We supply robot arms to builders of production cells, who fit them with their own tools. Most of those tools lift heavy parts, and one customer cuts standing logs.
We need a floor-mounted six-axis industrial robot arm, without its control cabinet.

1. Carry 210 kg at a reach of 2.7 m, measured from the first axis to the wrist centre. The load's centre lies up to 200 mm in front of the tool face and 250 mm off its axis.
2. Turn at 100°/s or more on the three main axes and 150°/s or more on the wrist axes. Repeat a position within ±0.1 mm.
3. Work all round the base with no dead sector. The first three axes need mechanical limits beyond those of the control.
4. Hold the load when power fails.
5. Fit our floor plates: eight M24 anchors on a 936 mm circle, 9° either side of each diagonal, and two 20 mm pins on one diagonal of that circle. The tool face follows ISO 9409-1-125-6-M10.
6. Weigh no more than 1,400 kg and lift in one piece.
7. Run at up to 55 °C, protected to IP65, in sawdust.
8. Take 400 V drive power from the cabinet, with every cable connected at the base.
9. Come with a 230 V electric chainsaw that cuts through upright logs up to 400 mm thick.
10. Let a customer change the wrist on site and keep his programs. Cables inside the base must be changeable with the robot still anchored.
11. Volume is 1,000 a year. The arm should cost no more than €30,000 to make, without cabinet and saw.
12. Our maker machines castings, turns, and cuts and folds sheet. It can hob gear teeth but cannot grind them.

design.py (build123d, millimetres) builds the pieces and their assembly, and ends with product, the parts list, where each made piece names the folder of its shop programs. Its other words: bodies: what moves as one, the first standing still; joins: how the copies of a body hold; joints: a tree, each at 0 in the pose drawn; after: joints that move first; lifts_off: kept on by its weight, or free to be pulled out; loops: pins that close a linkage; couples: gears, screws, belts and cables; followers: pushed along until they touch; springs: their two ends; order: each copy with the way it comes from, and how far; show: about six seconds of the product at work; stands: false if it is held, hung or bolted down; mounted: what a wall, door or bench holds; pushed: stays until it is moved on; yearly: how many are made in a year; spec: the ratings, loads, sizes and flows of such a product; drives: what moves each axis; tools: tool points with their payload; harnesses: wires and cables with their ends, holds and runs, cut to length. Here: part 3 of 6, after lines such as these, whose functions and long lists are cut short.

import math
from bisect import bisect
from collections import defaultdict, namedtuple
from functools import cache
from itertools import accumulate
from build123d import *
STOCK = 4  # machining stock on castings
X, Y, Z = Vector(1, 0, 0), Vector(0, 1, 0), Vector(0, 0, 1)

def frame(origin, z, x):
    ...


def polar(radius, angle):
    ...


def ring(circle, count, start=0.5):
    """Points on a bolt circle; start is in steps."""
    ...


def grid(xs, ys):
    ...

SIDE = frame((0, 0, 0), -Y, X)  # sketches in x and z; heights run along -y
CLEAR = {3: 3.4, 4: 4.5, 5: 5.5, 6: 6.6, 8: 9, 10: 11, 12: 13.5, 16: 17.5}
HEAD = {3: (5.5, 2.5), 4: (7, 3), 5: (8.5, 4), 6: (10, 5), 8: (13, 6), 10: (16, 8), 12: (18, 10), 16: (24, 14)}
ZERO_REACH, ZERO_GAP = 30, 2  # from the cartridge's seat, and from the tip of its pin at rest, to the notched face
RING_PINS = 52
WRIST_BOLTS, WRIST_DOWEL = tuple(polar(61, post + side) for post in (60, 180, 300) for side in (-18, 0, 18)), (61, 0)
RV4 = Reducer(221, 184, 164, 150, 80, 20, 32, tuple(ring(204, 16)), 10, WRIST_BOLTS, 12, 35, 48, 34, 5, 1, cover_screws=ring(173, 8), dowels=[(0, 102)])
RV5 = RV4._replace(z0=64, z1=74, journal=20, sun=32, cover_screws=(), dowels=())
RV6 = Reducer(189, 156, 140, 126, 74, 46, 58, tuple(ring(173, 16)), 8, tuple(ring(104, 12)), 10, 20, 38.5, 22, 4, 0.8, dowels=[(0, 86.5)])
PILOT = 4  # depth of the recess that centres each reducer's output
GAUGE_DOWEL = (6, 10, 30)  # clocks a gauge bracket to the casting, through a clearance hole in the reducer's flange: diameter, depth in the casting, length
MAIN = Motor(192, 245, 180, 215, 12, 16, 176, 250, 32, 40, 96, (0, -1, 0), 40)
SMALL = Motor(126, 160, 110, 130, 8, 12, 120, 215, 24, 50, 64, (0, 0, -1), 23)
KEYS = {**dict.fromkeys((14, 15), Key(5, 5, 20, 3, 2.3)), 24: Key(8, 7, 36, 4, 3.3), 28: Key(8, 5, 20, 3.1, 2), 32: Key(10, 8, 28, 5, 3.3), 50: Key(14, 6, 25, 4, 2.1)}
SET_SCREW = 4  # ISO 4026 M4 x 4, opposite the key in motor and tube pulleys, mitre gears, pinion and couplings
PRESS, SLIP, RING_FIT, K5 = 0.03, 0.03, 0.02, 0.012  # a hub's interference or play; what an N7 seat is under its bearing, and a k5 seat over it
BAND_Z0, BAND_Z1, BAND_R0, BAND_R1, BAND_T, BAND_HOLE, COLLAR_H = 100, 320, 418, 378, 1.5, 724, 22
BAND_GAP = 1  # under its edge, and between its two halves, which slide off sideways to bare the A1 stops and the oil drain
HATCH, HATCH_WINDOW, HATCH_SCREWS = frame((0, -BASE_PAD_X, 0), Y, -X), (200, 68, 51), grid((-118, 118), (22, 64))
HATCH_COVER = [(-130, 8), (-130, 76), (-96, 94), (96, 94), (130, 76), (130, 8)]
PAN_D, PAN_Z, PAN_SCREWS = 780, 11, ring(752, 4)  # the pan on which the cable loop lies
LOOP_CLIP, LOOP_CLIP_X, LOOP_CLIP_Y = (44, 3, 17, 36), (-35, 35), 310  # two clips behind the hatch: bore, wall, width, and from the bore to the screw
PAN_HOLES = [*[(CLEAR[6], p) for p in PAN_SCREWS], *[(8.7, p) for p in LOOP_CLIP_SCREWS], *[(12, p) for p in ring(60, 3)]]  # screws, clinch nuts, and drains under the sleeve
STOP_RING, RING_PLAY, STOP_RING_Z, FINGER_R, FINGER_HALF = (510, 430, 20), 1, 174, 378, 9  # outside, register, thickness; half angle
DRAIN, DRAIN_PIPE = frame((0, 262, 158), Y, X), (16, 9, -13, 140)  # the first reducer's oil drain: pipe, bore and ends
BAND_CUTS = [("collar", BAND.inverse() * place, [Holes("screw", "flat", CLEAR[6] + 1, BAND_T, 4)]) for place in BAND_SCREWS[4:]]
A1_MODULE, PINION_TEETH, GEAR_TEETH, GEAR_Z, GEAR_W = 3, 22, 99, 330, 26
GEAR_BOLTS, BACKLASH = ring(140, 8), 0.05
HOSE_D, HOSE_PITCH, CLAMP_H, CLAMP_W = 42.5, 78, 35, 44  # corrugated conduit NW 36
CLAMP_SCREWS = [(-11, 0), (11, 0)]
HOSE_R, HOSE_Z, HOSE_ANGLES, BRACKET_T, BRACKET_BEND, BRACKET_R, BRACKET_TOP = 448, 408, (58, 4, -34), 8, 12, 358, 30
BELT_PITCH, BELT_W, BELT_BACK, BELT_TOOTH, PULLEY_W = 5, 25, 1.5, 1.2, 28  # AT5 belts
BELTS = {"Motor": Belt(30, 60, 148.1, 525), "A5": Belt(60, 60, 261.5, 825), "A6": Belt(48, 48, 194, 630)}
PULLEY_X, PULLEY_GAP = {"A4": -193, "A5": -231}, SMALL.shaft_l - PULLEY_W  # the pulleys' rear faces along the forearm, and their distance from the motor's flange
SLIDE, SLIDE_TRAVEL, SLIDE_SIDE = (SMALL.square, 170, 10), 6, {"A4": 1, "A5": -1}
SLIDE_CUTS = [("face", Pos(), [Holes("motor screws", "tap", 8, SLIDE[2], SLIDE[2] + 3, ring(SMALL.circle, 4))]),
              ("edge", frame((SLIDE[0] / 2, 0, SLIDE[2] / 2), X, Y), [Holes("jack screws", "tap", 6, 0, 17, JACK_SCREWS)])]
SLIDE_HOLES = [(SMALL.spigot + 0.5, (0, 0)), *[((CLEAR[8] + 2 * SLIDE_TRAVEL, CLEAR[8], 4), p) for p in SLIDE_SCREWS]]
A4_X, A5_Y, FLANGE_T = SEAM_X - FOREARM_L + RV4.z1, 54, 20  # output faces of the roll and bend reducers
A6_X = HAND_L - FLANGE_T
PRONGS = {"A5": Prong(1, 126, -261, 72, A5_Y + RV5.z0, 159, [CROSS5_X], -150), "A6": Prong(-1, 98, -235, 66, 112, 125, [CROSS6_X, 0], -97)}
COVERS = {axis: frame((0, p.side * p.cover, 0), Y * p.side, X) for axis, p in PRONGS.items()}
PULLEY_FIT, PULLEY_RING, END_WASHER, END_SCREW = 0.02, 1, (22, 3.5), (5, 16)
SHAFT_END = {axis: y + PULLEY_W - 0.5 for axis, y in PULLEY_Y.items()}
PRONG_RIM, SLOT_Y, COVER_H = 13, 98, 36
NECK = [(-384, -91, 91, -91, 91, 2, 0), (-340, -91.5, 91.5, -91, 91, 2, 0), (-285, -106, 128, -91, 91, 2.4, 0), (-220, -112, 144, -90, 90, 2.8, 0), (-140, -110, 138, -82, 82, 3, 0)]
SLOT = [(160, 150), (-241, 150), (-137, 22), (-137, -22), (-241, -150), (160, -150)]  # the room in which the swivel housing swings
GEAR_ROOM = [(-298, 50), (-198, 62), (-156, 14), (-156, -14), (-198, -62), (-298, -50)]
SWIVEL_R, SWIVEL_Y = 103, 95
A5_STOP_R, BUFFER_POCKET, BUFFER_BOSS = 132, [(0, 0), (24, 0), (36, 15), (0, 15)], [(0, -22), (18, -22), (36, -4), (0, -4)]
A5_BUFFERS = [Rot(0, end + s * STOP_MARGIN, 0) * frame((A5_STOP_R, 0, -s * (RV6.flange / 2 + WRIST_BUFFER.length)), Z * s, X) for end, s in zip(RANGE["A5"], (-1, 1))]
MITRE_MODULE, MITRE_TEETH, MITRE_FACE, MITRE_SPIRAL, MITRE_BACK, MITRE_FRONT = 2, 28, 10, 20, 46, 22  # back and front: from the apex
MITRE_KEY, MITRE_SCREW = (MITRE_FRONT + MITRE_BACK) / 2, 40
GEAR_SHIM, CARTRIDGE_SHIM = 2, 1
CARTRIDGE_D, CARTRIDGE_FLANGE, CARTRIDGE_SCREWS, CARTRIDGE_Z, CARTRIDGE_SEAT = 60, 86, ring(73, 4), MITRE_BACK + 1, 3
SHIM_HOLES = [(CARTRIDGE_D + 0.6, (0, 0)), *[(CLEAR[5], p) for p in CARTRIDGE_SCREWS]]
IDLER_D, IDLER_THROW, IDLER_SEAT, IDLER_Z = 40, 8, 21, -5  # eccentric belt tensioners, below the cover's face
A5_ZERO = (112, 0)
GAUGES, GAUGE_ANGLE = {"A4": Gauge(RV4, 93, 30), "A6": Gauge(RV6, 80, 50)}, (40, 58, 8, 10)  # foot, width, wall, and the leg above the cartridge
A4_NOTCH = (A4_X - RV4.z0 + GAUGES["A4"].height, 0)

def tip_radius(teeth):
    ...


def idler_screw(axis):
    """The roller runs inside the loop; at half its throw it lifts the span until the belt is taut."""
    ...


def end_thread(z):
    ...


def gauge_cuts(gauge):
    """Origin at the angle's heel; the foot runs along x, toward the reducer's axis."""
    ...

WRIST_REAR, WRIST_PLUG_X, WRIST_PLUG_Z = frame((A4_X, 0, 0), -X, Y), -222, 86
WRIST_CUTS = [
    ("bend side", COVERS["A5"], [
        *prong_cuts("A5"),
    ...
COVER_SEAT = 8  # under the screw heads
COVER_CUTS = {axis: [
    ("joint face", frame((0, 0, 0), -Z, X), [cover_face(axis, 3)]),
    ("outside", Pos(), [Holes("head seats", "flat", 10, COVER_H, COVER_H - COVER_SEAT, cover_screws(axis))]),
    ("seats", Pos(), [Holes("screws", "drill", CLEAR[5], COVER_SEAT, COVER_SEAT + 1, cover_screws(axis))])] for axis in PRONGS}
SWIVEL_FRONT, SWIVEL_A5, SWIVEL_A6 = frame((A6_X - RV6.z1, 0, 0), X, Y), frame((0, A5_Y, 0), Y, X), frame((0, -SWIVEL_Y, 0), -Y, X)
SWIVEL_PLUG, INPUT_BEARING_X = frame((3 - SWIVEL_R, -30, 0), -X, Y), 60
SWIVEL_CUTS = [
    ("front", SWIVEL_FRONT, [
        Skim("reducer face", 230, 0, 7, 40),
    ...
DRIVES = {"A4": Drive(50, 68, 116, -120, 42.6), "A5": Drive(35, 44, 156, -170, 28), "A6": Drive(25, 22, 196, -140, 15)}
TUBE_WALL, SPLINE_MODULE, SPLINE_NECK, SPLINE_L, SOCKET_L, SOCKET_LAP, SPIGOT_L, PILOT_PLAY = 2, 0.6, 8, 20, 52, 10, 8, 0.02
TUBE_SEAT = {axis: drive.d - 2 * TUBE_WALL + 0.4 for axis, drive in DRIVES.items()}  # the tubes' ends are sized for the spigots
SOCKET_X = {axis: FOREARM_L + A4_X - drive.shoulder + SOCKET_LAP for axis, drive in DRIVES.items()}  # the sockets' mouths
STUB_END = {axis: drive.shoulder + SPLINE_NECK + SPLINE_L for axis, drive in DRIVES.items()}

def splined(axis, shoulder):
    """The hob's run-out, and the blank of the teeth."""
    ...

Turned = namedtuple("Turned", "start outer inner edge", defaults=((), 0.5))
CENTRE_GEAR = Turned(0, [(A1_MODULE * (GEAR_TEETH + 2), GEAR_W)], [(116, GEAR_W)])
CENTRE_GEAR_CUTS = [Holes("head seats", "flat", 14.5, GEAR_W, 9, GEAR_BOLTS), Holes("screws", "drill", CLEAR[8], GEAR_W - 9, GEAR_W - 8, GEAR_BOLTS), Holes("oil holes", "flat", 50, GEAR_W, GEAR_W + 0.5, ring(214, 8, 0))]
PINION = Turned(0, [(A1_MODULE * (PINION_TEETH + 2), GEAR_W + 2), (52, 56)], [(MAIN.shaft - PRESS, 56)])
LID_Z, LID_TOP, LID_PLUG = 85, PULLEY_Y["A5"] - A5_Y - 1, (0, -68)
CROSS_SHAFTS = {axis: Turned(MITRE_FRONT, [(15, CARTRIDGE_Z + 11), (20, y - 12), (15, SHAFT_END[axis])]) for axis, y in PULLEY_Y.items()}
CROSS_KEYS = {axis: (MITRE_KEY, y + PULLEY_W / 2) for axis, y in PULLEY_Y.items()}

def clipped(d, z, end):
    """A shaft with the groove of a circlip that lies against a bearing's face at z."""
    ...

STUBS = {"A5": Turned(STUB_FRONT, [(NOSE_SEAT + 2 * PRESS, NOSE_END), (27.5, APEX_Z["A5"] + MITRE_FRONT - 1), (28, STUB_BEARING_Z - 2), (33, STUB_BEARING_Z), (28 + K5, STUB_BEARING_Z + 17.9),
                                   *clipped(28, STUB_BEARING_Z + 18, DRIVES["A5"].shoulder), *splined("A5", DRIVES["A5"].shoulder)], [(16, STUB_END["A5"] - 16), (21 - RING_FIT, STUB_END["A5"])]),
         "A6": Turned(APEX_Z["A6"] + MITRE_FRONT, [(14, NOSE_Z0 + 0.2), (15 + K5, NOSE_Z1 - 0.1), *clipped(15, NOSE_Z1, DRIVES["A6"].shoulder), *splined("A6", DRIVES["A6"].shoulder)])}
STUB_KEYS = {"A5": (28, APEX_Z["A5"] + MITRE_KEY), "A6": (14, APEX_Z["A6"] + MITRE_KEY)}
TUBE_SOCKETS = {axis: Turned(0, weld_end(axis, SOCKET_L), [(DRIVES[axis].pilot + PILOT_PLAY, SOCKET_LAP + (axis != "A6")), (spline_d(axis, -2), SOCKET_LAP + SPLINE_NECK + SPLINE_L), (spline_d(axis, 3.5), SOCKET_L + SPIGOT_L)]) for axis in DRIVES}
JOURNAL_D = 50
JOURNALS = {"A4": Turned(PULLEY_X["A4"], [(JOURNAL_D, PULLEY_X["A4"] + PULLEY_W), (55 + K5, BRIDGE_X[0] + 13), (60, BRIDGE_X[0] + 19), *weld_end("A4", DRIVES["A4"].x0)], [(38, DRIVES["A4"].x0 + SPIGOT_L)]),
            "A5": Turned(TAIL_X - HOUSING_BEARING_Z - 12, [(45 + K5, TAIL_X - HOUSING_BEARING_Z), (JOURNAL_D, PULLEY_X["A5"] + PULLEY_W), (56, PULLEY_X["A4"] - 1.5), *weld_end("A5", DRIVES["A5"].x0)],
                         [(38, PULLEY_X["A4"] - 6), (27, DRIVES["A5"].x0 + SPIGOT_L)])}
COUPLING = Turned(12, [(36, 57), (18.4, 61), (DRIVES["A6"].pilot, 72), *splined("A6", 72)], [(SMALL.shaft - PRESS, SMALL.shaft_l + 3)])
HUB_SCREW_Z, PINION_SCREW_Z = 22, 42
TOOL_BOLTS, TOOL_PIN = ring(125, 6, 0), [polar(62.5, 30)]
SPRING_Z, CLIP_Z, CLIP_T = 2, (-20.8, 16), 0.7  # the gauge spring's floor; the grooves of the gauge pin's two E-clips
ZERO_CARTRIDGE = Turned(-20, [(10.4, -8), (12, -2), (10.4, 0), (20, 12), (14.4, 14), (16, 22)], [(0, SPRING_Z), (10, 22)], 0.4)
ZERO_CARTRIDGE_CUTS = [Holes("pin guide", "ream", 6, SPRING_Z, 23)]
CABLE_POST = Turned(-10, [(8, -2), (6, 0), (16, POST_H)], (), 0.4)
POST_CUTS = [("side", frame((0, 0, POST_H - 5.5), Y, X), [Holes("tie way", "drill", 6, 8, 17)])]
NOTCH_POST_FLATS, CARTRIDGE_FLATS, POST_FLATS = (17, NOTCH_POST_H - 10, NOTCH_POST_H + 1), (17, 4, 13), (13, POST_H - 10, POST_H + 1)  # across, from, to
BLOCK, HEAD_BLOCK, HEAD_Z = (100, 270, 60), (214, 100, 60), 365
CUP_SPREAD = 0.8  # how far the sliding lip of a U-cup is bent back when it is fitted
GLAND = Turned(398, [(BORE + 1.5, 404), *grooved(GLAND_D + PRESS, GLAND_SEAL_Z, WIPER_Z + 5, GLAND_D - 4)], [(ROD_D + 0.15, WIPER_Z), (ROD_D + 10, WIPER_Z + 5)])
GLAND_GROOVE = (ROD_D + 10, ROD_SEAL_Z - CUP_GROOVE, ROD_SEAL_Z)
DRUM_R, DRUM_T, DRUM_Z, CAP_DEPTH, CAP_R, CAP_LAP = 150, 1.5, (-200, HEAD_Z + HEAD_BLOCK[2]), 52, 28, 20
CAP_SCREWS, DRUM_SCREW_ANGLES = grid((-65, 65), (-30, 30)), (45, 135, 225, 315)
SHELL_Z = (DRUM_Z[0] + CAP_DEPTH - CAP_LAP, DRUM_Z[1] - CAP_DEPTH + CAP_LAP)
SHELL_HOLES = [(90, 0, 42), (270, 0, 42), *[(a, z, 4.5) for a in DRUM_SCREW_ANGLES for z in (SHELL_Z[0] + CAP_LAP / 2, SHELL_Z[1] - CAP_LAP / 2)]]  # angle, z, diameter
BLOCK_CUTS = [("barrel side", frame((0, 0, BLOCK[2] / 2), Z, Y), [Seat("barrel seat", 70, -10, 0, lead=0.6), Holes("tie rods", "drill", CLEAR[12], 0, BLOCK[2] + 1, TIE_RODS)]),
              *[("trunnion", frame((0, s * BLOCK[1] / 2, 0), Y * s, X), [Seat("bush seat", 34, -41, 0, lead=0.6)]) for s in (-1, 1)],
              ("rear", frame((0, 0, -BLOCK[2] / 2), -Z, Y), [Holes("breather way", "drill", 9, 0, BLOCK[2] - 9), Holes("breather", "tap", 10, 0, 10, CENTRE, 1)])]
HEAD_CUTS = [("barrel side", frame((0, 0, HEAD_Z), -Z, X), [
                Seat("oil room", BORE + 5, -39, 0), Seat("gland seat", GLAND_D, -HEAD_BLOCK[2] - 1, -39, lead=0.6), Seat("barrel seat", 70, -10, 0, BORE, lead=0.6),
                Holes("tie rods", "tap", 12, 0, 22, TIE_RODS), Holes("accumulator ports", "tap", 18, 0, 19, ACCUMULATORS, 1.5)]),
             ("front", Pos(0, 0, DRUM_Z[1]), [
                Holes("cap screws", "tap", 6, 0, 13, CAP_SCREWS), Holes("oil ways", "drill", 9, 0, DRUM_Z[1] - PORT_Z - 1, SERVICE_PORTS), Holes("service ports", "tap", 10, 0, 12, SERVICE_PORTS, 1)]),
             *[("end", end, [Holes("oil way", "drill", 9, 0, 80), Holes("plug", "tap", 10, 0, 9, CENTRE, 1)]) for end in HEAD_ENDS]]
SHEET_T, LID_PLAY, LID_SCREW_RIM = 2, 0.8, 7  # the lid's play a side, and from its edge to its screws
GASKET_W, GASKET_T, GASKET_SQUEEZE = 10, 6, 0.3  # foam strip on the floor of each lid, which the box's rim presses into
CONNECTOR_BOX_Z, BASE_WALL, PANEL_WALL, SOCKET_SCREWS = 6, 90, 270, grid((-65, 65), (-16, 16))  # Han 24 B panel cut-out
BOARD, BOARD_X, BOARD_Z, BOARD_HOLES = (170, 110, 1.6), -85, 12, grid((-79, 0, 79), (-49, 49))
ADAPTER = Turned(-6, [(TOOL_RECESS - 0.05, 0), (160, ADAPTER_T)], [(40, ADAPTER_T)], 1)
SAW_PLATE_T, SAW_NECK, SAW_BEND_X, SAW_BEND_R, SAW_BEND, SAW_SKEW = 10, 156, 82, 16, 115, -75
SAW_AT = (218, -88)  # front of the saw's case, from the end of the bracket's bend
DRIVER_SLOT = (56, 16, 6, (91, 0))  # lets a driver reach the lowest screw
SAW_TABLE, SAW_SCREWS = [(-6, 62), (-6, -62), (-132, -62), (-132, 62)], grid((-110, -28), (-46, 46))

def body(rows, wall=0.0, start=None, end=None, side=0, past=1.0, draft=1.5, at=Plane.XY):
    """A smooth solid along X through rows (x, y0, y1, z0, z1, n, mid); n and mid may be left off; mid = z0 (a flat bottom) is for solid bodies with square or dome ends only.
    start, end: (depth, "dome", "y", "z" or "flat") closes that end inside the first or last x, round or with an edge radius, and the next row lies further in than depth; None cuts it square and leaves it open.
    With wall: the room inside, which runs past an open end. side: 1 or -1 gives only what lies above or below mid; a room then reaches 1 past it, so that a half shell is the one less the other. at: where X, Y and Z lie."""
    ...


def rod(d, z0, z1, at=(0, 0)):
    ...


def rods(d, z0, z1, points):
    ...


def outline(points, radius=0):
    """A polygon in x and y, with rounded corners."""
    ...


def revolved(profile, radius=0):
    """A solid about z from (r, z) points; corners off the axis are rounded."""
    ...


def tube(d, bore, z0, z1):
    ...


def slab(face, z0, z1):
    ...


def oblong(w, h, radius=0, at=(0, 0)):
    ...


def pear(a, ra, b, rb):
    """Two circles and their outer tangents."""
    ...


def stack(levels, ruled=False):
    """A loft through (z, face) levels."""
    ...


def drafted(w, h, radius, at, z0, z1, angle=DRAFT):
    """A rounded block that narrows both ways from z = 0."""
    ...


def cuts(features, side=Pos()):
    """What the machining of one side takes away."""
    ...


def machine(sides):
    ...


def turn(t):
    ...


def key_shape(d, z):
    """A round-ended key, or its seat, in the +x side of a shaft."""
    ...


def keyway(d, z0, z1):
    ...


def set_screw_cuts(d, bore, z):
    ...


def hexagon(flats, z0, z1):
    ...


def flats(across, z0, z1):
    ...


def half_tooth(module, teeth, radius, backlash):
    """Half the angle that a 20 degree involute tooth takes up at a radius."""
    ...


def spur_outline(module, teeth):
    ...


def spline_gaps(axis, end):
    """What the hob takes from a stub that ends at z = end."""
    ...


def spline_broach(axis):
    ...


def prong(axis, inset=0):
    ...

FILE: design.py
@cache
def wrist_body_skin():
    deep, slim = (p.cover + STOCK for p in PRONGS.values())
    with BuildPart() as skin:
        add(SIDE * stack([(-deep, prong("A5")), (0, prong("A5", -4)), (slim, prong("A6"))], True))
        add(body([(x, z0, z1, -y1, -y0, n, mid) for x, y0, y1, z0, z1, n, mid in NECK], at=Plane.XZ))
        add(SIDE * stack([(y, pear((92, 0), 20 + more, A5_ZERO, 13 + more)) for y, more in ((SLOT_Y - 8, 1), (slim, 0))], True))  # boss of the zero cartridge
        add(SIDE * drafted(18, 30, 3, (A4_NOTCH[0], 13 - GAUGES["A4"].notch_r), -9, 9))
        add(SIDE * drafted(2 * (PILOT + 5.5 - A4_X), 400, 0, (0, 0), -170, 170), mode=Mode.INTERSECT)
    return skin.part


def belt_pocket(axis):
    floor, top = PRONGS[axis].floor + 3 - PRONGS[axis].cover, IDLER_Z + 3
    pocket = stack([(floor, prong(axis, PRONG_RIM + 1)), (30, prong(axis, PRONG_RIM - 1))], True)
    return COVERS[axis] * (pocket - Pos(idler_screw(axis)) * revolved([(0, floor - 1), (14, floor - 1), (11, top), (0, top)]))


def wrist_body_rooms():
    floors = {axis: COVERS[axis] * Pos(0, 0, p.floor - p.cover) for axis, p in PRONGS.items()}
    ways = [floors[axis] * Pos(p.shafts[0], 0) * revolved([(0, 4 - p.floor), (31, 4 - p.floor), (31, -24), (26, -19), (26, 18), (0, 18)]) for axis, p in PRONGS.items()]
    gear_room = SIDE * slab(outline(GEAR_ROOM, 10), -92, 72) - [seat * revolved(BUFFER_BOSS, 3) for seat in A5_BUFFERS]
    return [SIDE * slab(outline(SLOT, 16), -SLOT_Y, SLOT_Y), *map(belt_pocket, PRONGS), WRIST_REAR * rod(54, -90, 70), gear_room, *ways,
            floors["A5"] * rod(RV5.body - 2 * STOCK, -26, 18), floors["A6"] * rod(CARTRIDGE_D - 2 * STOCK, -26, 18), *[seat * revolved(BUFFER_POCKET, 3) for seat in A5_BUFFERS]]


def make_wrist_body():
    with BuildPart() as fork:
        add(wrist_body_skin())
        for room in wrist_body_rooms():
            add(room, mode=Mode.SUBTRACT)
        machine(WRIST_CUTS)
    return fork.part


@cache
def belt_cover_skin(axis):
    with BuildPart() as skin:
        add(stack([(-3, prong(axis)), (COVER_SEAT + 1.5, prong(axis, 0.5))], True))
        add(stack([(z, prong(axis, inset)) for z, inset in ((6, 4.2), (15, 4.9), (23, 6.8), (29.5, 11), (34, 18), (COVER_H, 30))]))
    return skin.part


def belt_cover_room(axis):
    return stack([(z, prong(axis, inset)) for z, inset in ((-24, PRONG_RIM + 2.5), (-3, PRONG_RIM + 1.8), (18, PRONG_RIM + 2.5), (25, 19), (30, 32))], True)


def make_belt_cover(axis):
    with BuildPart() as cover:
        add(belt_cover_skin(axis))
        add(belt_cover_room(axis), mode=Mode.SUBTRACT)
        machine(COVER_CUTS[axis])
    return cover.part


@cache
def swivel_housing_skin():
    with BuildPart() as skin:
        add(SIDE * rod(2 * SWIVEL_R, -SWIVEL_Y - 6, SWIVEL_Y + 6))
        add(SWIVEL_FRONT * revolved([(0, -150), (80, -150), (84, -70), (RV6.flange / 2, -34), (RV6.flange / 2, 30), (0, 30)], 20))
        add(SIDE * rod(24, 70, SWIVEL_Y + 6, A5_ZERO))  # boss of the zero notch
        add(drafted(400, 300, 5, (SWIVEL_FRONT.position.X + 6 - 200, 0), -110, 110), mode=Mode.INTERSECT)
    return skin.part


def swivel_housing_rooms():
    gears = revolved([(0, -34), (46, -34), (46, -8), (90, -8), (90, 80), (60, 80), (60, 56), (32, 56), (32, 145), (0, 145)], 6)
    return [SIDE * (gears & slab(oblong(200, 200, at=(-52, 0)), -40, 150)),
            SWIVEL_FRONT * revolved([(0, -125), (27, -125), (27, -71), (46, -71), (48, -50), (70, -42), (73, -14), (74, 50), (0, 50)]),
            SWIVEL_A5 * revolved([(0, 7), (90, 7), (91, 75), (0, 75)])]


def make_swivel_housing():
    with BuildPart() as housing:
        add(swivel_housing_skin())
        for room in swivel_housing_rooms():
            add(room, mode=Mode.SUBTRACT)
        machine(SWIVEL_CUTS)
    return housing.part


# ---------------------------------------------------------------- turned, sawn and milled pieces

HUB_CUTS, PINION_CUTS = set_screw_cuts(COUPLING.outer[0][0], SMALL.shaft, HUB_SCREW_Z), set_screw_cuts(PINION.outer[1][0], MAIN.shaft, PINION_SCREW_Z)


def make_turned(sizes, features=(), less=(), across=()):
    """A turned piece with the features drilled in its end and across it, and the flats or keyways in less."""
    with BuildPart() as piece:
        turn(sizes)
        machine([("end", Pos(), features), *across])
        if less:
            add(list(less), mode=Mode.SUBTRACT)
    return piece.part


def make_centre_gear():
    with BuildPart() as gear:
        turn(CENTRE_GEAR)
        extrude(spur_outline(A1_MODULE, GEAR_TEETH), GEAR_W, Z, mode=Mode.INTERSECT)
        machine([("top", Pos(), CENTRE_GEAR_CUTS)])
    return gear.part


def make_motor_pinion():
    with BuildPart() as pinion:
        turn(PINION)
        add(rod(90, -1, GEAR_W + 3) - slab(spur_outline(A1_MODULE, PINION_TEETH), -1, GEAR_W + 3), mode=Mode.SUBTRACT)
        add(keyway(MAIN.shaft, 0, 56), mode=Mode.SUBTRACT)
        machine(PINION_CUTS)
    return pinion.part


def tube_length(axis):
    return SOCKET_X[axis] - SOCKET_L - DRIVES[axis].x0


def tube_seats(axis):
    return [(TUBE_SEAT[axis], z, z + SPIGOT_L + 1) for z in (0, tube_length(axis) - SPIGOT_L - 1)]


def make_drive_tube(axis):
    with BuildPart() as shaft:
        add(tube(DRIVES[axis].d, DRIVES[axis].d - 2 * TUBE_WALL, 0, tube_length(axis)))
        add([rod(*seat) for seat in tube_seats(axis)], mode=Mode.SUBTRACT)
    return shaft.part


def make_tube_socket(axis):
    return make_turned(TUBE_SOCKETS[axis], less=[slab(outline(spline_broach(axis)), 0, SOCKET_L)])


def make_tube_journal(axis):
    return make_turned(JOURNALS[axis], less=[key_shape(JOURNAL_D, PULLEY_X[axis] + PULLEY_W / 2)])


def make_stub(axis):
    return make_turned(STUBS[axis], less=[key_shape(*STUB_KEYS[axis]), spline_gaps(axis, STUB_END[axis])])


def make_cross_shaft(axis):
    return make_turned(CROSS_SHAFTS[axis], less=[key_shape(15, z) for z in CROSS_KEYS[axis]], across=end_thread(SHAFT_END[axis]))


def make_coupling():
    return make_turned(COUPLING, less=[keyway(SMALL.shaft, COUPLING.start, SMALL.shaft_l), spline_gaps("A6", COUPLING.outer[-1][1])], across=HUB_CUTS)


def make_zero_cartridge():
    return make_turned(ZERO_CARTRIDGE, ZERO_CARTRIDGE_CUTS, flats(*CARTRIDGE_FLATS))


def gauge_hollow(gauge):
    """Diameter and centre of the foot's hollow edge, which lies against the reducer."""
    return gauge.reducer.body - 2 * SLIP, gauge.notch_r + ZERO_REACH


def make_gauge_bracket(gauge):
    (foot, width, wall, above), (d, x) = GAUGE_ANGLE, gauge_hollow(gauge)
    with BuildPart() as angle:
        with BuildSketch(Plane.XZ):
            Rectangle(foot, wall, align=Align.MIN)
            Rectangle(wall, gauge.height + above, align=Align.MIN)
        extrude(amount=width / 2, both=True)
        add(rod(d, 0, wall, (x, 0)), mode=Mode.SUBTRACT)
        machine(gauge_cuts(gauge))
    return angle.part


def make_spring(d, wire, fitted):
    return make_ring(d, d - 2 * wire, 0, fitted)


def make_drain_pipe():
    d, bore, z0, z1 = DRAIN_PIPE
    return make_turned(Turned(z0, [(d, z1)], [(bore, z1 - 10), (10, z1)], 0.3))


def make_cable_post():
    with BuildPart() as post:
        turn(CABLE_POST)
        add(flats(*POST_FLATS), mode=Mode.SUBTRACT)
        machine(POST_CUTS)
    return post.part


def make_gland():
    return make_turned(GLAND, less=[rod(*GLAND_GROOVE)])


def make_trunnion_block():
    with BuildPart() as block:
        Box(*BLOCK)
        machine(BLOCK_CUTS)
    return block.part


def make_cylinder_head():
    with BuildPart() as head:
        with Locations((0, 0, HEAD_Z + HEAD_BLOCK[2] / 2)):
            Box(*HEAD_BLOCK)
        machine(HEAD_CUTS)
    return head.part


# ---------------------------------------------------------------- sheet pieces

def spun_wall(line, thickness):
    """The section of a spun piece: its mandrel's line, and the same line one thickness further out."""
    points = [Vector(p) for p in line]
    normals = [(b - a).normalized().cross(Z) for a, b in zip(points, points[1:])]
    outer = [p + (a + b) * (thickness / (1 + a.dot(b))) for p, a, b in zip(points, normals[:1] + normals, normals + normals[-1:])]
    return Plane.XZ * outline([(p.X, p.Y) for p in points + outer[::-1]])


def band_line():
    """From the top flange down."""
    high = BAND_Z1 - BAND_Z0
    cone = math.degrees(math.atan2(high - COLLAR_H - 4, BAND_R0 - BAND_R1))
    bend = [(BAND_R1 - 8 + x, 8 + y) for x, y in (polar(8, cone * k / 4 - 90) for k in range(5))]
    return [(BAND_HOLE / 2, 0), *bend, (BAND_R0, high - COLLAR_H - 2), (BAND_R0, high - BAND_GAP)]

def cap_line(hole):
    r = DRUM_R - 2 * DRUM_T - 0.3
    return [(hole / 2, 0), *[(r - CAP_R + x, CAP_R + y) for x, y in (polar(CAP_R, a) for a in range(-90, 1, 9))], (r, CAP_DEPTH)]


def make_cable_pan():
    with BuildPart() as pan:
        with BuildSketch():
            Circle(PAN_D / 2)
            for d, at in PAN_HOLES:
                with Locations(at):
                    Circle(d / 2, mode=Mode.SUBTRACT)
        extrude(amount=SHEET_T)
    return pan.part


def make_hatch_cover():
    with BuildPart() as cover:
        with BuildSketch():
            Polygon(*HATCH_COVER[::-1], align=None)
            with Locations(*HATCH_SCREWS):
                Circle(CLEAR[6] / 2, mode=Mode.SUBTRACT)
        extrude(amount=SHEET_T)
    return cover.part


def make_cartridge_shim():
    with BuildPart() as shim:
        with BuildSketch():
            Circle(CARTRIDGE_FLANGE / 2)
            for d, at in SHIM_HOLES:
                with Locations(at):
                    Circle(d / 2, mode=Mode.SUBTRACT)
        extrude(amount=CARTRIDGE_SHIM)
    return shim.part


def finger(r):
    return [polar(r, -FINGER_HALF), polar(FINGER_R, -FINGER_HALF), polar(FINGER_R, FINGER_HALF), polar(r, FINGER_HALF)]


def make_stop_ring():
    d, register, thickness = STOP_RING
    with BuildPart() as stop:
        with BuildSketch():
            Circle(d / 2)
            Polygon(*finger(register / 2), align=None)
            Circle(register / 2 + RING_PLAY, mode=Mode.SUBTRACT)
        extrude(amount=thickness)
    return stop.part


def make_motor_slide():
    with BuildPart() as slide:
        with BuildSketch():
            Rectangle(*SLIDE[:2])
            for size, at in SLIDE_HOLES:
                with Locations(at):
                    if isinstance(size, tuple):
                        RectangleRounded(*size, mode=Mode.SUBTRACT)
                    else:
                        Circle(size / 2, mode=Mode.SUBTRACT)
        extrude(amount=SLIDE[2])
        machine(SLIDE_CUTS)
    return slide.part


def make_base_band():
    with BuildPart() as band:
        revolve(spun_wall(band_line(), BAND_T), Axis.Z, 180)
        split(bisect_by=Plane.ZX.offset(BAND_GAP / 2))
        machine(BAND_CUTS)
    return band.part


def drum_screws(z):
    return [frame((*polar(DRUM_R, a), z), (*polar(1, a), 0), Z) for a in DRUM_SCREW_ANGLES]


def make_drum_cap(hole, end=()):
    with BuildPart() as cap:
        revolve(spun_wall(cap_line(hole), DRUM_T), Axis.Z)
        add([place * rod(3.3, -6, 2) for place in drum_screws(CAP_DEPTH - CAP_LAP / 2)], mode=Mode.SUBTRACT)
        machine(end)
    return cap.part


def make_drum_shell():
    with BuildPart() as shell:
        add(tube(2 * DRUM_R, 2 * (DRUM_R - DRUM_T), *SHELL_Z))
        add([frame((*polar(DRUM_R, a), z), (*polar(1, a), 0), Z) * rod(d, -12, 2) for a, z, d in SHELL_HOLES], mode=Mode.SUBTRACT)
    return shell.part


def bent_strip(thickness, radius, angle, leg, width):
    """A bend that starts on the y axis and folds up, and the straight leg after it."""
    with BuildPart() as strip:
        with BuildSketch(Plane.YZ):
            Rectangle(width, thickness, align=(Align.CENTER, Align.MIN))
        revolve(axis=Axis((0, 0, radius + thickness), -Y), revolution_arc=angle)
        if leg:
            add(after_bend(thickness, radius, angle) * slab(oblong(leg, width, at=(leg / 2, 0)), 0, thickness))
    return strip.part


def after_bend(thickness, radius, angle):
    return Pos(0, 0, radius + thickness) * Rot(0, -angle, 0) * Pos(0, 0, -radius - thickness)


def wall(tray, angle):
    """The outer face of a tray's wall: x along it, y up from the tray's underside."""
    return frame((*polar(tray.size[angle // 90 % 2] / 2, angle), 0), (*polar(1, angle), 0), (*polar(1, angle + 90), 0))


def opening(size, at):
    return slab(oblong(*size, at=at), -SHEET_T - 1, SHEET_T + 1) if isinstance(size, tuple) else rod(size, -SHEET_T - 1, SHEET_T + 1, at)


def make_tray(tray):
    length, width, high = tray.size
    fold = 2 * SHEET_T
    with BuildPart() as box:
        with BuildSketch():
            Rectangle(length - 2 * fold, width - 2 * fold)
        extrude(amount=SHEET_T)
        for angle, out, along in ((0, length, width), (90, width, length), (180, length, width), (270, width, length)):
            add(Rot(0, 0, angle) * Pos(out / 2 - fold, 0) * bent_strip(SHEET_T, SHEET_T, 90, high - fold, along - 2 * fold))
        add([(Pos() if angle is None else wall(tray, angle)) * opening(size, at) for angle, size, at in tray.holes], mode=Mode.SUBTRACT)
    return box.part


def clamp_seat(sizes):
    return frame((0, 0, sizes.clamp), X, Y)


def make_angle(sizes):
    """Origin under the outer face of the upright leg; the foot runs along -x."""
    fold = BRACKET_T + BRACKET_BEND
    with BuildPart() as angle:
        with BuildSketch():
            with Locations((-(sizes.foot + fold) / 2, 0)):
                Rectangle(sizes.foot - fold, sizes.width)
            with Locations(*sizes.holes):
                Circle(CLEAR[8] / 2, mode=Mode.SUBTRACT)
            for d, at in [*grid([25], sizes.sockets), *grid([8], sizes.posts)]:
                with Locations(at):
                    Circle(d / 2, mode=Mode.SUBTRACT)
        extrude(amount=BRACKET_T)
        add(Pos(-fold, 0) * bent_strip(BRACKET_T, BRACKET_BEND, 90, sizes.clamp + BRACKET_TOP - fold, sizes.width))
        add([clamp_seat(sizes) * hole for hole in rods(8, -BRACKET_T - 1, 1, CLAMP_SCREWS)], mode=Mode.SUBTRACT)
    return angle.part


def saw_on_table():
    return Pos(SAW_AT) * Rot(0, 0, SAW_SKEW) * Rot(180, 0, 0)


def saw_table():
    """Outline of the bracket's flat, under which the saw hangs."""
    return [(0, -SAW_NECK / 2), *[tuple((saw_on_table() * Pos(p)).position)[:2] for p in SAW_TABLE], (0, SAW_NECK / 2)]


def make_saw_bracket():
    table = Pos(SAW_BEND_X, 0) * after_bend(SAW_PLATE_T, SAW_BEND_R, SAW_BEND)
    with BuildPart() as bracket:
        with BuildSketch():
            Circle(ADAPTER.outer[-1][0] / 2)
            Rectangle(SAW_BEND_X, SAW_NECK, align=(Align.MIN, Align.CENTER))
            with Locations(*TOOL_BOLTS):
                Circle(CLEAR[10] / 2, mode=Mode.SUBTRACT)
        extrude(amount=SAW_PLATE_T)
        add(Pos(SAW_BEND_X, 0) * bent_strip(SAW_PLATE_T, SAW_BEND_R, SAW_BEND, 0, SAW_NECK))
        add(table * slab(outline(saw_table()), 0, SAW_PLATE_T))
        add([table * saw_on_table() * hole for hole in rods(CLEAR[8], -SAW_PLATE_T - 1, 1, SAW_SCREWS)], mode=Mode.SUBTRACT)
        add(table * slab(oblong(*DRIVER_SLOT), -1, SAW_PLATE_T + 1), mode=Mode.SUBTRACT)
    return bracket.part


def make_resolver_board():
    with BuildPart() as board:
        with BuildSketch():
            Rectangle(*BOARD[:2])
            with Locations(*BOARD_HOLES):
                Circle(1.6, mode=Mode.SUBTRACT)
        extrude(amount=BOARD[2])
    return board.part



def through_bolted(rv):
    return rv.out_bolts == WRIST_BOLTS


def posts(rv):
    """Diameter and places of the posts that join the carrier's two plates."""
    return (20, rv.out_bolts) if through_bolted(rv) else (round(0.4 * rv.crank), ring(2.3 * rv.crank, 3))


def race(rv, k, play=0):
    """The row of balls of one main bearing."""
    return Pos(0, 0, (0.19, 0.7)[k] * rv.length) * Solid.make_torus(rv.out / 2 + 0.5, min((rv.ring - rv.out) / 4, 0.05 * rv.length) + play)


def make_reducer_case(rv):
    r, groove = rv.body / 2 - SLIP, rv.z1 + 1.5
    with BuildPart() as case:
        revolve(Plane.XZ * outline([(rv.ring / 2, 6), (r - 1, 6), (r, 7), (r, rv.z0), (rv.flange / 2, rv.z0), (rv.flange / 2, rv.z1), (r, rv.z1), (r, groove), (r - 1.6, groove), (r - 1.6, groove + 2.7),
                                    (r, groove + 2.7), (r, rv.length - 1), (r - 1, rv.length), (rv.ring / 2, rv.length)]), Axis.Z)
        add(rods(rv.pin, 0.29 * rv.length, 0.61 * rv.length, ring(rv.ring, RING_PINS)))
        add(rods(CLEAR[rv.case_m], rv.z0, rv.z1, rv.case_bolts) + rods(CLEAR[GAUGE_DOWEL[0]], rv.z0, rv.z1, rv.dowels) + rods(5, rv.length - 11, rv.length, rv.cover_screws), mode=Mode.SUBTRACT)
    return case.part


def make_reducer_carrier(rv):
    d, places = posts(rv)
    with BuildPart() as carrier:
        add([tube(rv.out, rv.journal + 0.1, 0, 0.28 * rv.length), tube(rv.out, rv.journal + 12, 0.62 * rv.length, round(0.78 * rv.length))])
        add(rods(d, 0.28 * rv.length, 0.62 * rv.length, places))
        add(tube(rv.out + 2, rv.out - 0.06, 0, PILOT + 0.5), mode=Mode.SUBTRACT)
        add([race(rv, k, 0.15) for k in (0, 1)] + rods(rv.length / 6, 0.2 * rv.length, rv.length, ring(2 * rv.crank, 3, 0)), mode=Mode.SUBTRACT)
        bolts = [*rods(CLEAR[rv.out_m], 0, rv.length, rv.out_bolts), rod(10.02, 0, 13, WRIST_DOWEL)] if through_bolted(rv) else rods(rv.out_m, 0, 1.8 * rv.out_m, rv.out_bolts)
        add(bolts + rods(10, 0, 0.28 * rv.length, rv.oil_ways), mode=Mode.SUBTRACT)
    return carrier.part


def make_reducer_bearing(rv):
    with BuildPart() as bearing:
        add(tube(rv.ring, rv.out + 3, 0.125 * rv.length + 0.5, 0.265 * rv.length))
        add(race(rv, 0))
    return bearing.part


def make_input_bearing(rv):
    return make_ring(rv.journal + 12, rv.journal + 0.05, 0.62 * rv.length, round(0.78 * rv.length))


def make_reducer_seal(rv):
    return make_shaft_seal(rv.out, rv.ring, 0.125 * rv.length - 5.5)


def make_cycloid_disc(rv, side):
    """Its lobes stand clear of the ring pins."""
    lobes, (d, places) = RING_PINS - 1, posts(rv)
    mean = (rv.ring - rv.pin) / 2 - 2 * rv.throw - 0.4
    spot = lambda k, out: (side * rv.throw + polar(mean + out, 90 * k / lobes)[0], polar(mean + out, 90 * k / lobes)[1])
    rim = Wire([Edge.make_three_point_arc(spot(2 * k, 0), spot(2 * k + 1, rv.throw * (-1) ** k), spot(2 * k + 2, 0)) for k in range(2 * lobes)])
    z0, z1 = (0.375 + 0.08 * (1 - side) - 0.08) * rv.length, (0.375 + 0.08 * (1 - side) + 0.07) * rv.length
    with BuildPart() as disc:
        extrude(Pos(0, 0, z0) * Face(rim), z1 - z0, Z)
        add(rods(d + 2 * rv.throw, z0, z1, places) + [rod(rv.journal + 2 * rv.throw + 2, z0, z1)] + rods(rv.length / 4, z0, z1, [(x + side * rv.throw, y) for x, y in ring(2 * rv.crank, 3, 0)]), mode=Mode.SUBTRACT)
    return disc.part


def make_reducer_crank(rv):
    with BuildPart() as crank:
        add(rod(rv.length / 6, 0.2 * rv.length, 0.9 * rv.length))
        add([rod(rv.length / 4, z * rv.length, (z + 0.16) * rv.length, (side * rv.throw, 0)) for z, side in ((0.29, 1), (0.45, -1))])
        add(rod(2 * rv.crank - rv.sun - 0.6, 0.83 * rv.length, 0.95 * rv.length))
    return crank.part


def make_reducer_input(rv, tail, less=(), plain=False):
    """The input gear; tail: (diameter, end) of what stands out behind the reducer. A plain journal has no collars, so that the reducer can be pushed over it."""
    collared = [(rv.journal + 2.5, 0.62 * rv.length - 0.2), (rv.journal, round(0.78 * rv.length) + 0.2), (rv.journal + 5, 0.82 * rv.length)]
    rows = [*([(rv.journal, 0.82 * rv.length)] if plain else collared), (rv.sun, 0.97 * rv.length), *tail]
    return make_turned(Turned(0.62 * rv.length - 2, rows, (), 0.3), less=less)


def make_keyed_input(rv, seat):
    """An input gear whose hub takes the shaft of a main motor seated at z = seat."""
    floor = seat - MAIN.shaft_l - 1
    return make_reducer_input(rv, [(50, seat - 5)], [rod(MAIN.shaft, floor, seat), keyway(MAIN.shaft, floor, seat)])


def make_roll_input():
    """Hollow, with a splined tail and the seat of the middle stub's needle bearing."""
    shoulder, end = DRIVES["A4"].shoulder, STUB_END["A4"]
    return make_reducer_input(RV4, [(50 + K5, shoulder - SOCKET_LAP - 2), (DRIVES["A4"].pilot, shoulder), *splined("A4", shoulder)], [rod(29, 0, end), rod(35 - RING_FIT, end - 21, end), spline_gaps("A4", end)])


def make_bend_input():
    end = SHAFT_END["A5"] - A5_Y
    return make_reducer_input(RV5, [(20, LID_TOP - 11), (15, end)], [key_shape(15, CROSS_KEYS["A5"][1] - A5_Y), *cuts(end_thread(end)[0][2])])


def make_flange_input():
    clip = A6_X - INPUT_BEARING_X
    tail = [(42, clip - 17), (35 + K5, clip - 0.1), *clipped(35, clip, A6_X - MITRE_BACK - GEAR_SHIM), (14, A6_X - MITRE_FRONT)]
    return make_reducer_input(RV6, tail, [key_shape(14, A6_X - MITRE_KEY)], plain=True)


# ---------------------------------------------------------------- bought units: servo motors

def sockets(motor):
    """Frames on the mouths of the power and the resolver socket."""
    out, x, z = Vector(motor.plug), motor.frame / 2 + 22, 0.64 * motor.length
    spots = [(x + 8, 0, z - 10), (x, 0, z + 38)] if out.Y else [(x, y, 0.76 * motor.length) for y in (20, -20)]
    return [frame(Vector(p) + out * 24, out, X) for p in spots]


def make_motor_housing(motor):
    long, bolts, bore = motor.length, ring(motor.circle, 4), motor.frame - 20
    with BuildPart() as housing:
        with BuildSketch():
            Rectangle(motor.square, motor.square)
            Circle(motor.corner / 2, mode=Mode.INTERSECT)
            with Locations(*bolts):
                Circle(CLEAR[motor.bolt] / 2, mode=Mode.SUBTRACT)
        extrude(amount=motor.flange)
        for z0, z1, less in ((motor.flange, 0.57 * long, 0), (0.57 * long, 0.58 * long, 4), (0.58 * long, 0.84 * long, 0)):
            with BuildSketch(Plane.XY.offset(z0)):
                Rectangle(motor.frame - less, motor.frame - less)
                Rectangle(motor.circle - 2.2 * motor.bolt, motor.circle - 2.2 * motor.bolt, rotation=45, mode=Mode.INTERSECT)
            extrude(amount=z1 - z0)
        add([rod(motor.spigot - 0.06, -3.5, 0), revolved([(0, 0.8 * long), (0.4 * motor.square, 0.8 * long), (0.4 * motor.square, long), (0, long)], 4)])
        for place, d in zip(sockets(motor), (motor.socket, 23)):
            add([place * slab(oblong(d + 15, d + 3, 8, (-6, 0)), -15 - d, -12), place * rod(d, -12, 0)])
        seat = motor.shaft + 32
        add(revolved([(0, -4), (seat / 2 + 2, -4), (seat / 2 + 2, -1), (motor.shaft / 2 + 4, -1), (motor.shaft / 2 + 4, 3), (seat / 2, 3), (seat / 2, 0.08 * long), (bore / 2, 0.08 * long), (bore / 2, 0.77 * long), (seat / 2, 0.77 * long),
                      (seat / 2, 0.87 * long), (36, 0.87 * long), (36, long - 6), (0, long - 6)]), mode=Mode.SUBTRACT)
    return housing.part


def make_motor_rotor(motor):
    long, d = motor.length, motor.shaft + 3
    with BuildPart() as rotor:
        turn(Turned(-motor.shaft_l, [(motor.shaft, -4), (d, 0.08 * long + 0.1), (d + 6, 0.17 * long), (motor.gap - 1, 0.53 * long), (d + 6, 0.64 * long), (motor.gap, 0.66 * long),
                                     (d + 6, 0.77 * long - 0.1), (d, 0.88 * long), (39, 0.95 * long)]))
        add(key_shape(motor.shaft, -motor.shaft_l / 2 - 4))
    return rotor.part


def make_motor_stator(motor):
    r, gap, long = motor.frame / 2 - 10, motor.gap / 2, motor.length
    half = [(r, 0.18), (r - 3, 0.18), (r - 3, 0.25), (gap + 3, 0.25), (gap + 3, 0.18), (gap, 0.18)]
    with BuildPart() as stator:
        revolve(Plane.XZ * outline([(x, (0.35 + z) * long) for x, z in half] + [(x, (0.35 - z) * long) for x, z in half[::-1]]), Axis.Z)
    return stator.part


def make_motor_brake(motor):
    with BuildPart() as brake:
        add(tube(motor.frame - 20, motor.shaft + 14, 0.62 * motor.length, 0.76 * motor.length))
        add(rod(motor.gap + 4, 0.64 * motor.length - 0.2, 0.66 * motor.length + 0.2), mode=Mode.SUBTRACT)
    return brake.part


def make_ring(d, bore, z0, z1):
    with BuildPart() as piece:
        add(tube(d, bore, z0, z1))
    return piece.part


# ---------------------------------------------------------------- bought units: belts, gears, fittings, the saw

def pulley_cuts(teeth, bore):
    return set_screw_cuts(2 * tip_radius(teeth), bore, PULLEY_W / 2) if bore > 15 else []


def mitre_cuts(bore):
    return set_screw_cuts(bore + 15, bore, MITRE_SCREW)


def make_pulley(teeth, bore):
    """Flanged on one side; the two of a pair face opposite ways, so that the belt slides on between them."""
    r, step = tip_radius(teeth), 360 / teeth
    groove = [(r, -0.36), (r - 1.15, -0.27), (r - 1.15, 0.27), (r, 0.36)]
    with BuildPart() as pulley:
        extrude(outline([polar(radius, step * (k + a)) for k in range(teeth) for radius, a in groove]), PULLEY_W, Z)
        add(rod(2 * r + 4, 0, 1))
        add([rod(bore - PULLEY_FIT, 0, PULLEY_W), keyway(bore, 0, PULLEY_W)], mode=Mode.SUBTRACT)
        if r > 2 * bore:
            add(rods(round(r) - 22, 0, PULLEY_W, ring(round(r) + 8, 4)), mode=Mode.SUBTRACT)
        machine(pulley_cuts(teeth, bore))
    return pulley.part


def make_belt_tensioner():
    with BuildPart() as roller:
        add([rod(20, 0, 1), rod(IDLER_D, 1, PULLEY_W + 1, (IDLER_THROW, 0))])
        add([rod(CLEAR[8], 0, IDLER_SEAT), rod(14, IDLER_SEAT, 30), Pos(14, 0) * hexagon(6, IDLER_SEAT, 30), Pos(IDLER_THROW, 0) * tube(35, 32, PULLEY_W, 30)], mode=Mode.SUBTRACT)
    return roller.part


def spans(wheels, more=0):
    """The straights of a belt that runs anticlockwise round wheels (centre, radius)."""
    runs = []
    for (a, ra), (b, rb) in zip(wheels, wheels[1:] + wheels[:1]):
        along, lean = (b - a).normalized(), (ra - rb) / (b - a).length
        out = along * lean + along.cross(Z) * math.sqrt(1 - lean * lean)
        runs.append((a + out * (ra + more), b + out * (rb + more)))
    return runs


def wrapped(runs):
    return Face(Wire([edge for (a, b), (c, _) in zip(runs, runs[1:] + runs[:1]) for edge in (Edge.make_line(a, b), Edge.make_tangent_arc(b, b - a, c))]))


def make_belt(name):
    """The driver turns at the origin; the teeth that lie in the pulleys are left out."""
    belt = BELTS[name]
    wheels = pulleys = [(Vector(0, 0), tip_radius(belt.driver)), (Vector(belt.centres, 0), tip_radius(belt.driven))]
    if name in PRONGS:
        wheels = [*pulleys, (Vector(idler_screw(name)) + X * (belt.centres + IDLER_THROW), IDLER_D / 2 + BELT_TOOTH)]
    tooth = [(-1.8, 0), (-1.25, BELT_TOOTH), (1.25, BELT_TOOTH), (1.8, 0)]
    with BuildPart() as loop:
        extrude(wrapped(spans(wheels, BELT_BACK)), BELT_W, Z)
        extrude(wrapped(spans(wheels)), BELT_W, Z, mode=Mode.SUBTRACT)
        for a, b in spans(wheels):
            free = [s for s in range(0, int((b - a).length) - 3, BELT_PITCH) if all((a + (b - a).normalized() * s - centre).length > r + 2.5 for centre, r in pulleys)]
            teeth = [(s + u, h) for s in free for u, h in tooth]
            add(frame(a, Z, b - a) * slab(outline([*teeth, (teeth[-1][0], -1), (teeth[0][0], -1)]), 0, BELT_W))
    return loop.part


def make_mitre_gear(bore, back, hand):
    """The apex is the origin; the middle of a spiral tooth stands on +x, over the keyway. Its thrust goes into the bearing at z = back."""
    cone, virtual, hub = MITRE_MODULE * MITRE_TEETH / math.sqrt(2), MITRE_TEETH * math.sqrt(2), bore / 2 + 7
    flank = [(h * MITRE_MODULE, math.degrees(half_tooth(MITRE_MODULE, virtual, cone + h * MITRE_MODULE, 2 * BACKLASH)) * math.sqrt(2)) for h in (-1.5, -0.9, -0.3, 0.35, 1)]
    heel = [Vector(*polar((cone + h) / math.sqrt(2), a), (cone - h) / math.sqrt(2)) for h, a in [(h, -a) for h, a in flank] + flank[::-1]]
    toe = 1 - MITRE_FACE / cone
    wound = lambda p, k: (p * k).rotate(Axis.Z, hand * math.degrees(math.sqrt(2) * math.tan(math.radians(MITRE_SPIRAL)) * math.log(2 * k / (1 + toe))))
    tooth = Solid.make_loft([Wire.make_polygon([wound(p, z / p.Z) for p in heel]) for z in (18, 22.5, 27, 31.5)])
    at = lambda h, k: ((cone + h) / math.sqrt(2) * k, (cone - h) / math.sqrt(2) * k)
    blank = revolved([((bore - PRESS) / 2, MITRE_FRONT), (cone * math.sqrt(2) * toe - MITRE_FRONT, MITRE_FRONT), at(2 * MITRE_MODULE, toe), at(2 * MITRE_MODULE, 1), at(-7, 1), (hub, at(-7, 1)[1]),
                      (hub, MITRE_BACK), ((bore - PRESS) / 2, MITRE_BACK)])
    with BuildPart() as gear:
        add(revolved([(0, 0), at(-1.25 * MITRE_MODULE, 1.7), (0, at(-1.25 * MITRE_MODULE, 1.7)[1])]))
        add([Rot(0, 0, 360 * k / MITRE_TEETH) * tooth for k in range(MITRE_TEETH)])
        add(blank, mode=Mode.INTERSECT)
        add(tube(bore + 5, bore - PRESS, MITRE_BACK - 1, back))
        add(keyway(bore, 0, back), mode=Mode.SUBTRACT)
        machine(mitre_cuts(bore))
    return gear.part


def make_bearing_ring(size, inner):
    bore, d, width = BEARINGS[size]
    split = bore + 0.32 * (d - bore)
    return make_ring(split, bore, 0, width) if inner else make_ring(d, split + 0.1, 0, width)


def make_shaft_seal(bore, d, width):
    r, big, lip = bore / 2, d / 2, min(width / 3, 2)
    with BuildPart() as seal:
        revolve(Plane.XZ * outline([(big, 0), (big, width), (r + 0.6, width), (r, lip), (r + 0.6, 0), (r + 0.6 + lip, 0), (r + 0.6 + lip, width - lip), (big - lip, width - lip), (big - lip, 0)]), Axis.Z)
    return seal.part


def make_o_ring(mean, cord):
    with BuildPart() as seal:
        Torus(mean / 2, cord / 2)
    return seal.part


def make_u_cup(groove, track, width):
    """Its heel lies on z = 0. One lip lies on the groove's floor, the other springs against the sliding face, and the oil presses both on further."""
    a, b, s = groove / 2, track / 2, math.copysign(1, track - groove)
    seated = [(a + s * 0.2, 0), (a, width - 1), (a + s * 0.4, width), (a + s * 1.4, width)]
    sliding = [(b - s * 1.2, width), (b, width), (b + s * CUP_SPREAD, width - 1), (b - s * 0.2, 0)]
    with BuildPart() as seal:
        revolve(Plane.XZ * outline([*seated, ((a + b) / 2, width / 2), *sliding]), Axis.Z)
    return seal.part


def make_buffer(buffer):
    with BuildPart() as pad:
        add([rod(buffer.d, 0, buffer.length), rod(buffer.stud, -buffer.stud, 0)])
        fillet(pad.edges().group_by(Axis.Z)[-1], 6)
    return pad.part


def make_gauge_dowel():
    """Only two lands, 1 wide as in DIN 6321, touch the bracket, and they face round the axis."""
    d, sunk, length = GAUGE_DOWEL
    return make_turned(Turned(0, [(d + PRESS, sunk), (d - 0.02, length)]), less=[Rot(0, 0, a) * flat for a in (-30, 30) for flat in flats(3.8, sunk, length + 1)])


def make_e_clip():
    with BuildPart() as clip:
        add(tube(9, 4, 0, CLIP_T))
        add(slab(oblong(6, 3.3, at=(3, 0)), 0, CLIP_T), mode=Mode.SUBTRACT)
    return clip.part


def make_band_clamp():
    with BuildPart() as band:
        add([rod(2 * DRUM_R + 2, -10, 10), slab(oblong(12, 36, 4, (-DRUM_R - 4, 0)), -10, 10)])
        add(rod(2 * DRUM_R, -10, 10), mode=Mode.SUBTRACT)
    return band.part


def make_key(d):
    with BuildPart() as key:
        add(Pos(KEYS[d].seat - d / 2, 0) * key_shape(d, 0))
    return key.part


def make_screw(d, length, head=None, high=None):
    across, key = head or HEAD[d]
    high = high or d
    with BuildPart() as screw:
        revolve(Plane.XZ * outline([(0, -length), (d / 2 - 0.6, -length), (d / 2, 0.6 - length), (d / 2, 0), (across / 2, 0), (across / 2, 0.9 * high), (across / 2 - 0.1 * high, high), (0, high)]), Axis.Z)
        add(hexagon(key, 0.45 * high, high), mode=Mode.SUBTRACT)
    return screw.part


def countersunk(d, length):
    """An ISO 10642 screw's outline, with its face on z = 0."""
    return revolved([(0, 0), (1.12 * d, 0), (d / 2, -0.62 * d), (d / 2, -length), (0, -length)])


def make_end_screw():
    with BuildPart() as screw:
        add(countersunk(*END_SCREW))
        add(hexagon(3, -1.9, 0), mode=Mode.SUBTRACT)
    return screw.part


def make_end_washer():
    d, thickness = END_WASHER
    with BuildPart() as washer:
        add(tube(d, CLEAR[END_SCREW[0]], 0, thickness))
        add(Pos(0, 0, thickness) * countersunk(*END_SCREW), mode=Mode.SUBTRACT)
    return washer.part


def make_circlip(clip, way):
    """way: 1 on a shaft, -1 in a bore. The ring thins toward its two lugs."""
    floor, reach = clip.groove / 2, clip.groove / 2 + way * (clip.lug / 2 + 0.1)
    across = (clip.gap + clip.lug) / 2 - 0.3
    with BuildPart() as ring:
        with BuildSketch():
            edges = [(floor, 0), (floor + way * 0.8 * clip.wide, way * 0.2 * clip.wide)][::-way]
            for (r, y), mode in zip(edges, (Mode.ADD, Mode.SUBTRACT)):
                with Locations((0, y)):
                    Circle(r, mode=mode)
            with Locations(*grid((-across, across), [-math.sqrt(reach ** 2 - across ** 2)])):
                Circle(clip.lug / 2)
                Circle(clip.hole / 2, mode=Mode.SUBTRACT)
            Rectangle(clip.gap, clip.groove, align=(Align.CENTER, Align.MAX), mode=Mode.SUBTRACT)
        extrude(amount=clip.t)
    return ring.part


def make_set_screw():
    return make_turned(Turned(-SET_SCREW, [(SET_SCREW, 0)]), less=[hexagon(2, -1.6, 0)])


def make_nut(d, across, high):
    with BuildPart() as nut:
        add(hexagon(across, 0, high))
        add(rod(d, 0, high), mode=Mode.SUBTRACT)
    return nut.part


def make_hose_clamp():
    """One half of a twin clamp; the hoses run along x, on z = 0."""
    with BuildPart() as half:
        with BuildSketch(Plane.YZ):
            RectangleRounded(HOSE_PITCH + 2 * CLAMP_H, 2 * CLAMP_H, CLAMP_H - 3)
            Rectangle(200, 100, align=(Align.CENTER, Align.MAX), mode=Mode.SUBTRACT)
            with Locations((-HOSE_PITCH / 2, 0), (HOSE_PITCH / 2, 0)):
                Circle(HOSE_D / 2, mode=Mode.SUBTRACT)
        extrude(amount=CLAMP_W / 2, both=True)
        add(rods(CLEAR[8], 0, CLAMP_H, CLAMP_SCREWS), mode=Mode.SUBTRACT)
    return half.part


def make_loop_clip():
    """The bundle runs along x."""
    bore, wall, width, reach = LOOP_CLIP
    with BuildPart() as clip:
        with BuildSketch(Plane.YZ):
            Rectangle(reach + 8, 2, align=Align.MIN)
            with Locations((0, bore / 2 + wall)):
                Circle(bore / 2 + wall)
                Circle(bore / 2, mode=Mode.SUBTRACT)
        extrude(amount=width / 2, both=True)
        add(rod(CLEAR[6], 0, 2, (0, reach)), mode=Mode.SUBTRACT)
    return clip.part


def make_accumulator():
    with BuildPart() as bottle:
        add(revolved([(0, 14), (45, 14), (45, 324), (0, 324)], 34))
        add([rod(18, -12, 0), hexagon(32, 0, 18), rod(20, 320, 332)])
        add([rod(8, -12, 30), revolved([(0, 20), (40, 20), (40, 318), (0, 318)], 29)], mode=Mode.SUBTRACT)
    return bottle.part


def make_eyebolt():
    with BuildPart() as bolt:
        add([rod(24, -36, 0), revolved([(0, 0), (25, 0), (25, 6), (16, 16), (0, 16)])])
        add(frame((0, 0, 45.5), Y, -Z) * Solid.make_torus(35, 10))
    return bolt.part


def make_gauge():
    with BuildPart() as gauge:
        add([rod(10, -10, 0), hexagon(14, 0, 12), revolved([(0, 12), (20, 12), (20, 36), (0, 36)], 2)])
    return gauge.part


def make_filling_valve():
    with BuildPart() as valve:
        add([rod(10, -10, 0), hexagon(17, 0, 10), rod(16, 10, 18), revolved([(0, 18), (10, 18), (10, 36), (0, 36)], 2)])
    return valve.part


def make_bursting_disc():
    """The disc closes the holder's bore; behind it, the oil leaves by a cross hole."""
    with BuildPart() as holder:
        add([rod(10, -7, 0), hexagon(17, 0, 10), rod(14, 10, 20)])
        add([rod(5, -7, 5), rod(5, 5.4, 17), SIDE * rod(4, -8, 8, (0, 14))], mode=Mode.SUBTRACT)
    return holder.part


def make_corner_seam(high):
    """Closes the slit between two folded walls."""
    with BuildPart() as seam:
        with BuildSketch(Plane.XZ):
            with Locations((0, 2 * SHEET_T)):
                Circle(2 * SHEET_T)
                Circle(SHEET_T, mode=Mode.SUBTRACT)
            Rectangle(2 * SHEET_T, 2 * SHEET_T, align=Align.MIN, mode=Mode.INTERSECT)
            with Locations((SHEET_T, 2 * SHEET_T)):
                Rectangle(SHEET_T, high - 2 * SHEET_T, align=Align.MIN)
        revolve(axis=Axis.Z, revolution_arc=90)
    return seam.part


def make_lid_gasket(lid):
    length, width = (side - 2 * SHEET_T for side in lid.size[:2])
    with BuildPart() as gasket:
        extrude(Pos(0, 0, SHEET_T) * oblong(length, width, SHEET_T + 1), GASKET_T, Z)
        fillet(gasket.edges().group_by(Axis.Z)[0], SHEET_T)
        extrude(oblong(length - 2 * GASKET_W, width - 2 * GASKET_W, 1), SHEET_T + GASKET_T, Z, mode=Mode.SUBTRACT)
    return gasket.part


def make_rod_eye():
    """The pin lies along y, the shank along -z."""
    with BuildPart() as eye:
        add([SIDE * rod(92, -17, 17), revolved([(0, -92), (24, -92), (24, -58), (16, -36), (0, -36)])])
        add([SIDE * rod(62, -30, 30), rod(24, -92, -54)], mode=Mode.SUBTRACT)
    return eye.part


def make_motor_socket():
    with BuildPart() as socket:
        add([slab(oblong(140, 43, 4), 0, 4), slab(oblong(117, 40, 6), 4, 29), slab(oblong(104, 34, 2), -18, 0), *[SIDE * rod(8, -27, 27, (x, 18)) for x in (-35, 35)]])
        add([slab(oblong(109, 32, 3), 23, 29), *rods(CLEAR[4], 0, 4, SOCKET_SCREWS)], mode=Mode.SUBTRACT)
    return socket.part


def make_bulkhead(d, bore, high, threaded=12):
    """A round socket or cable gland, with its thread through a wall at z = 0."""
    with BuildPart() as socket:
        add([rod(d, -threaded, 0), hexagon(d + 6, 0, 6), rod(d + 2, 6, high)])
        add(rod(bore, -threaded, high) if bore else rod(d - 5, high - 3, high), mode=Mode.SUBTRACT)
    return socket.part
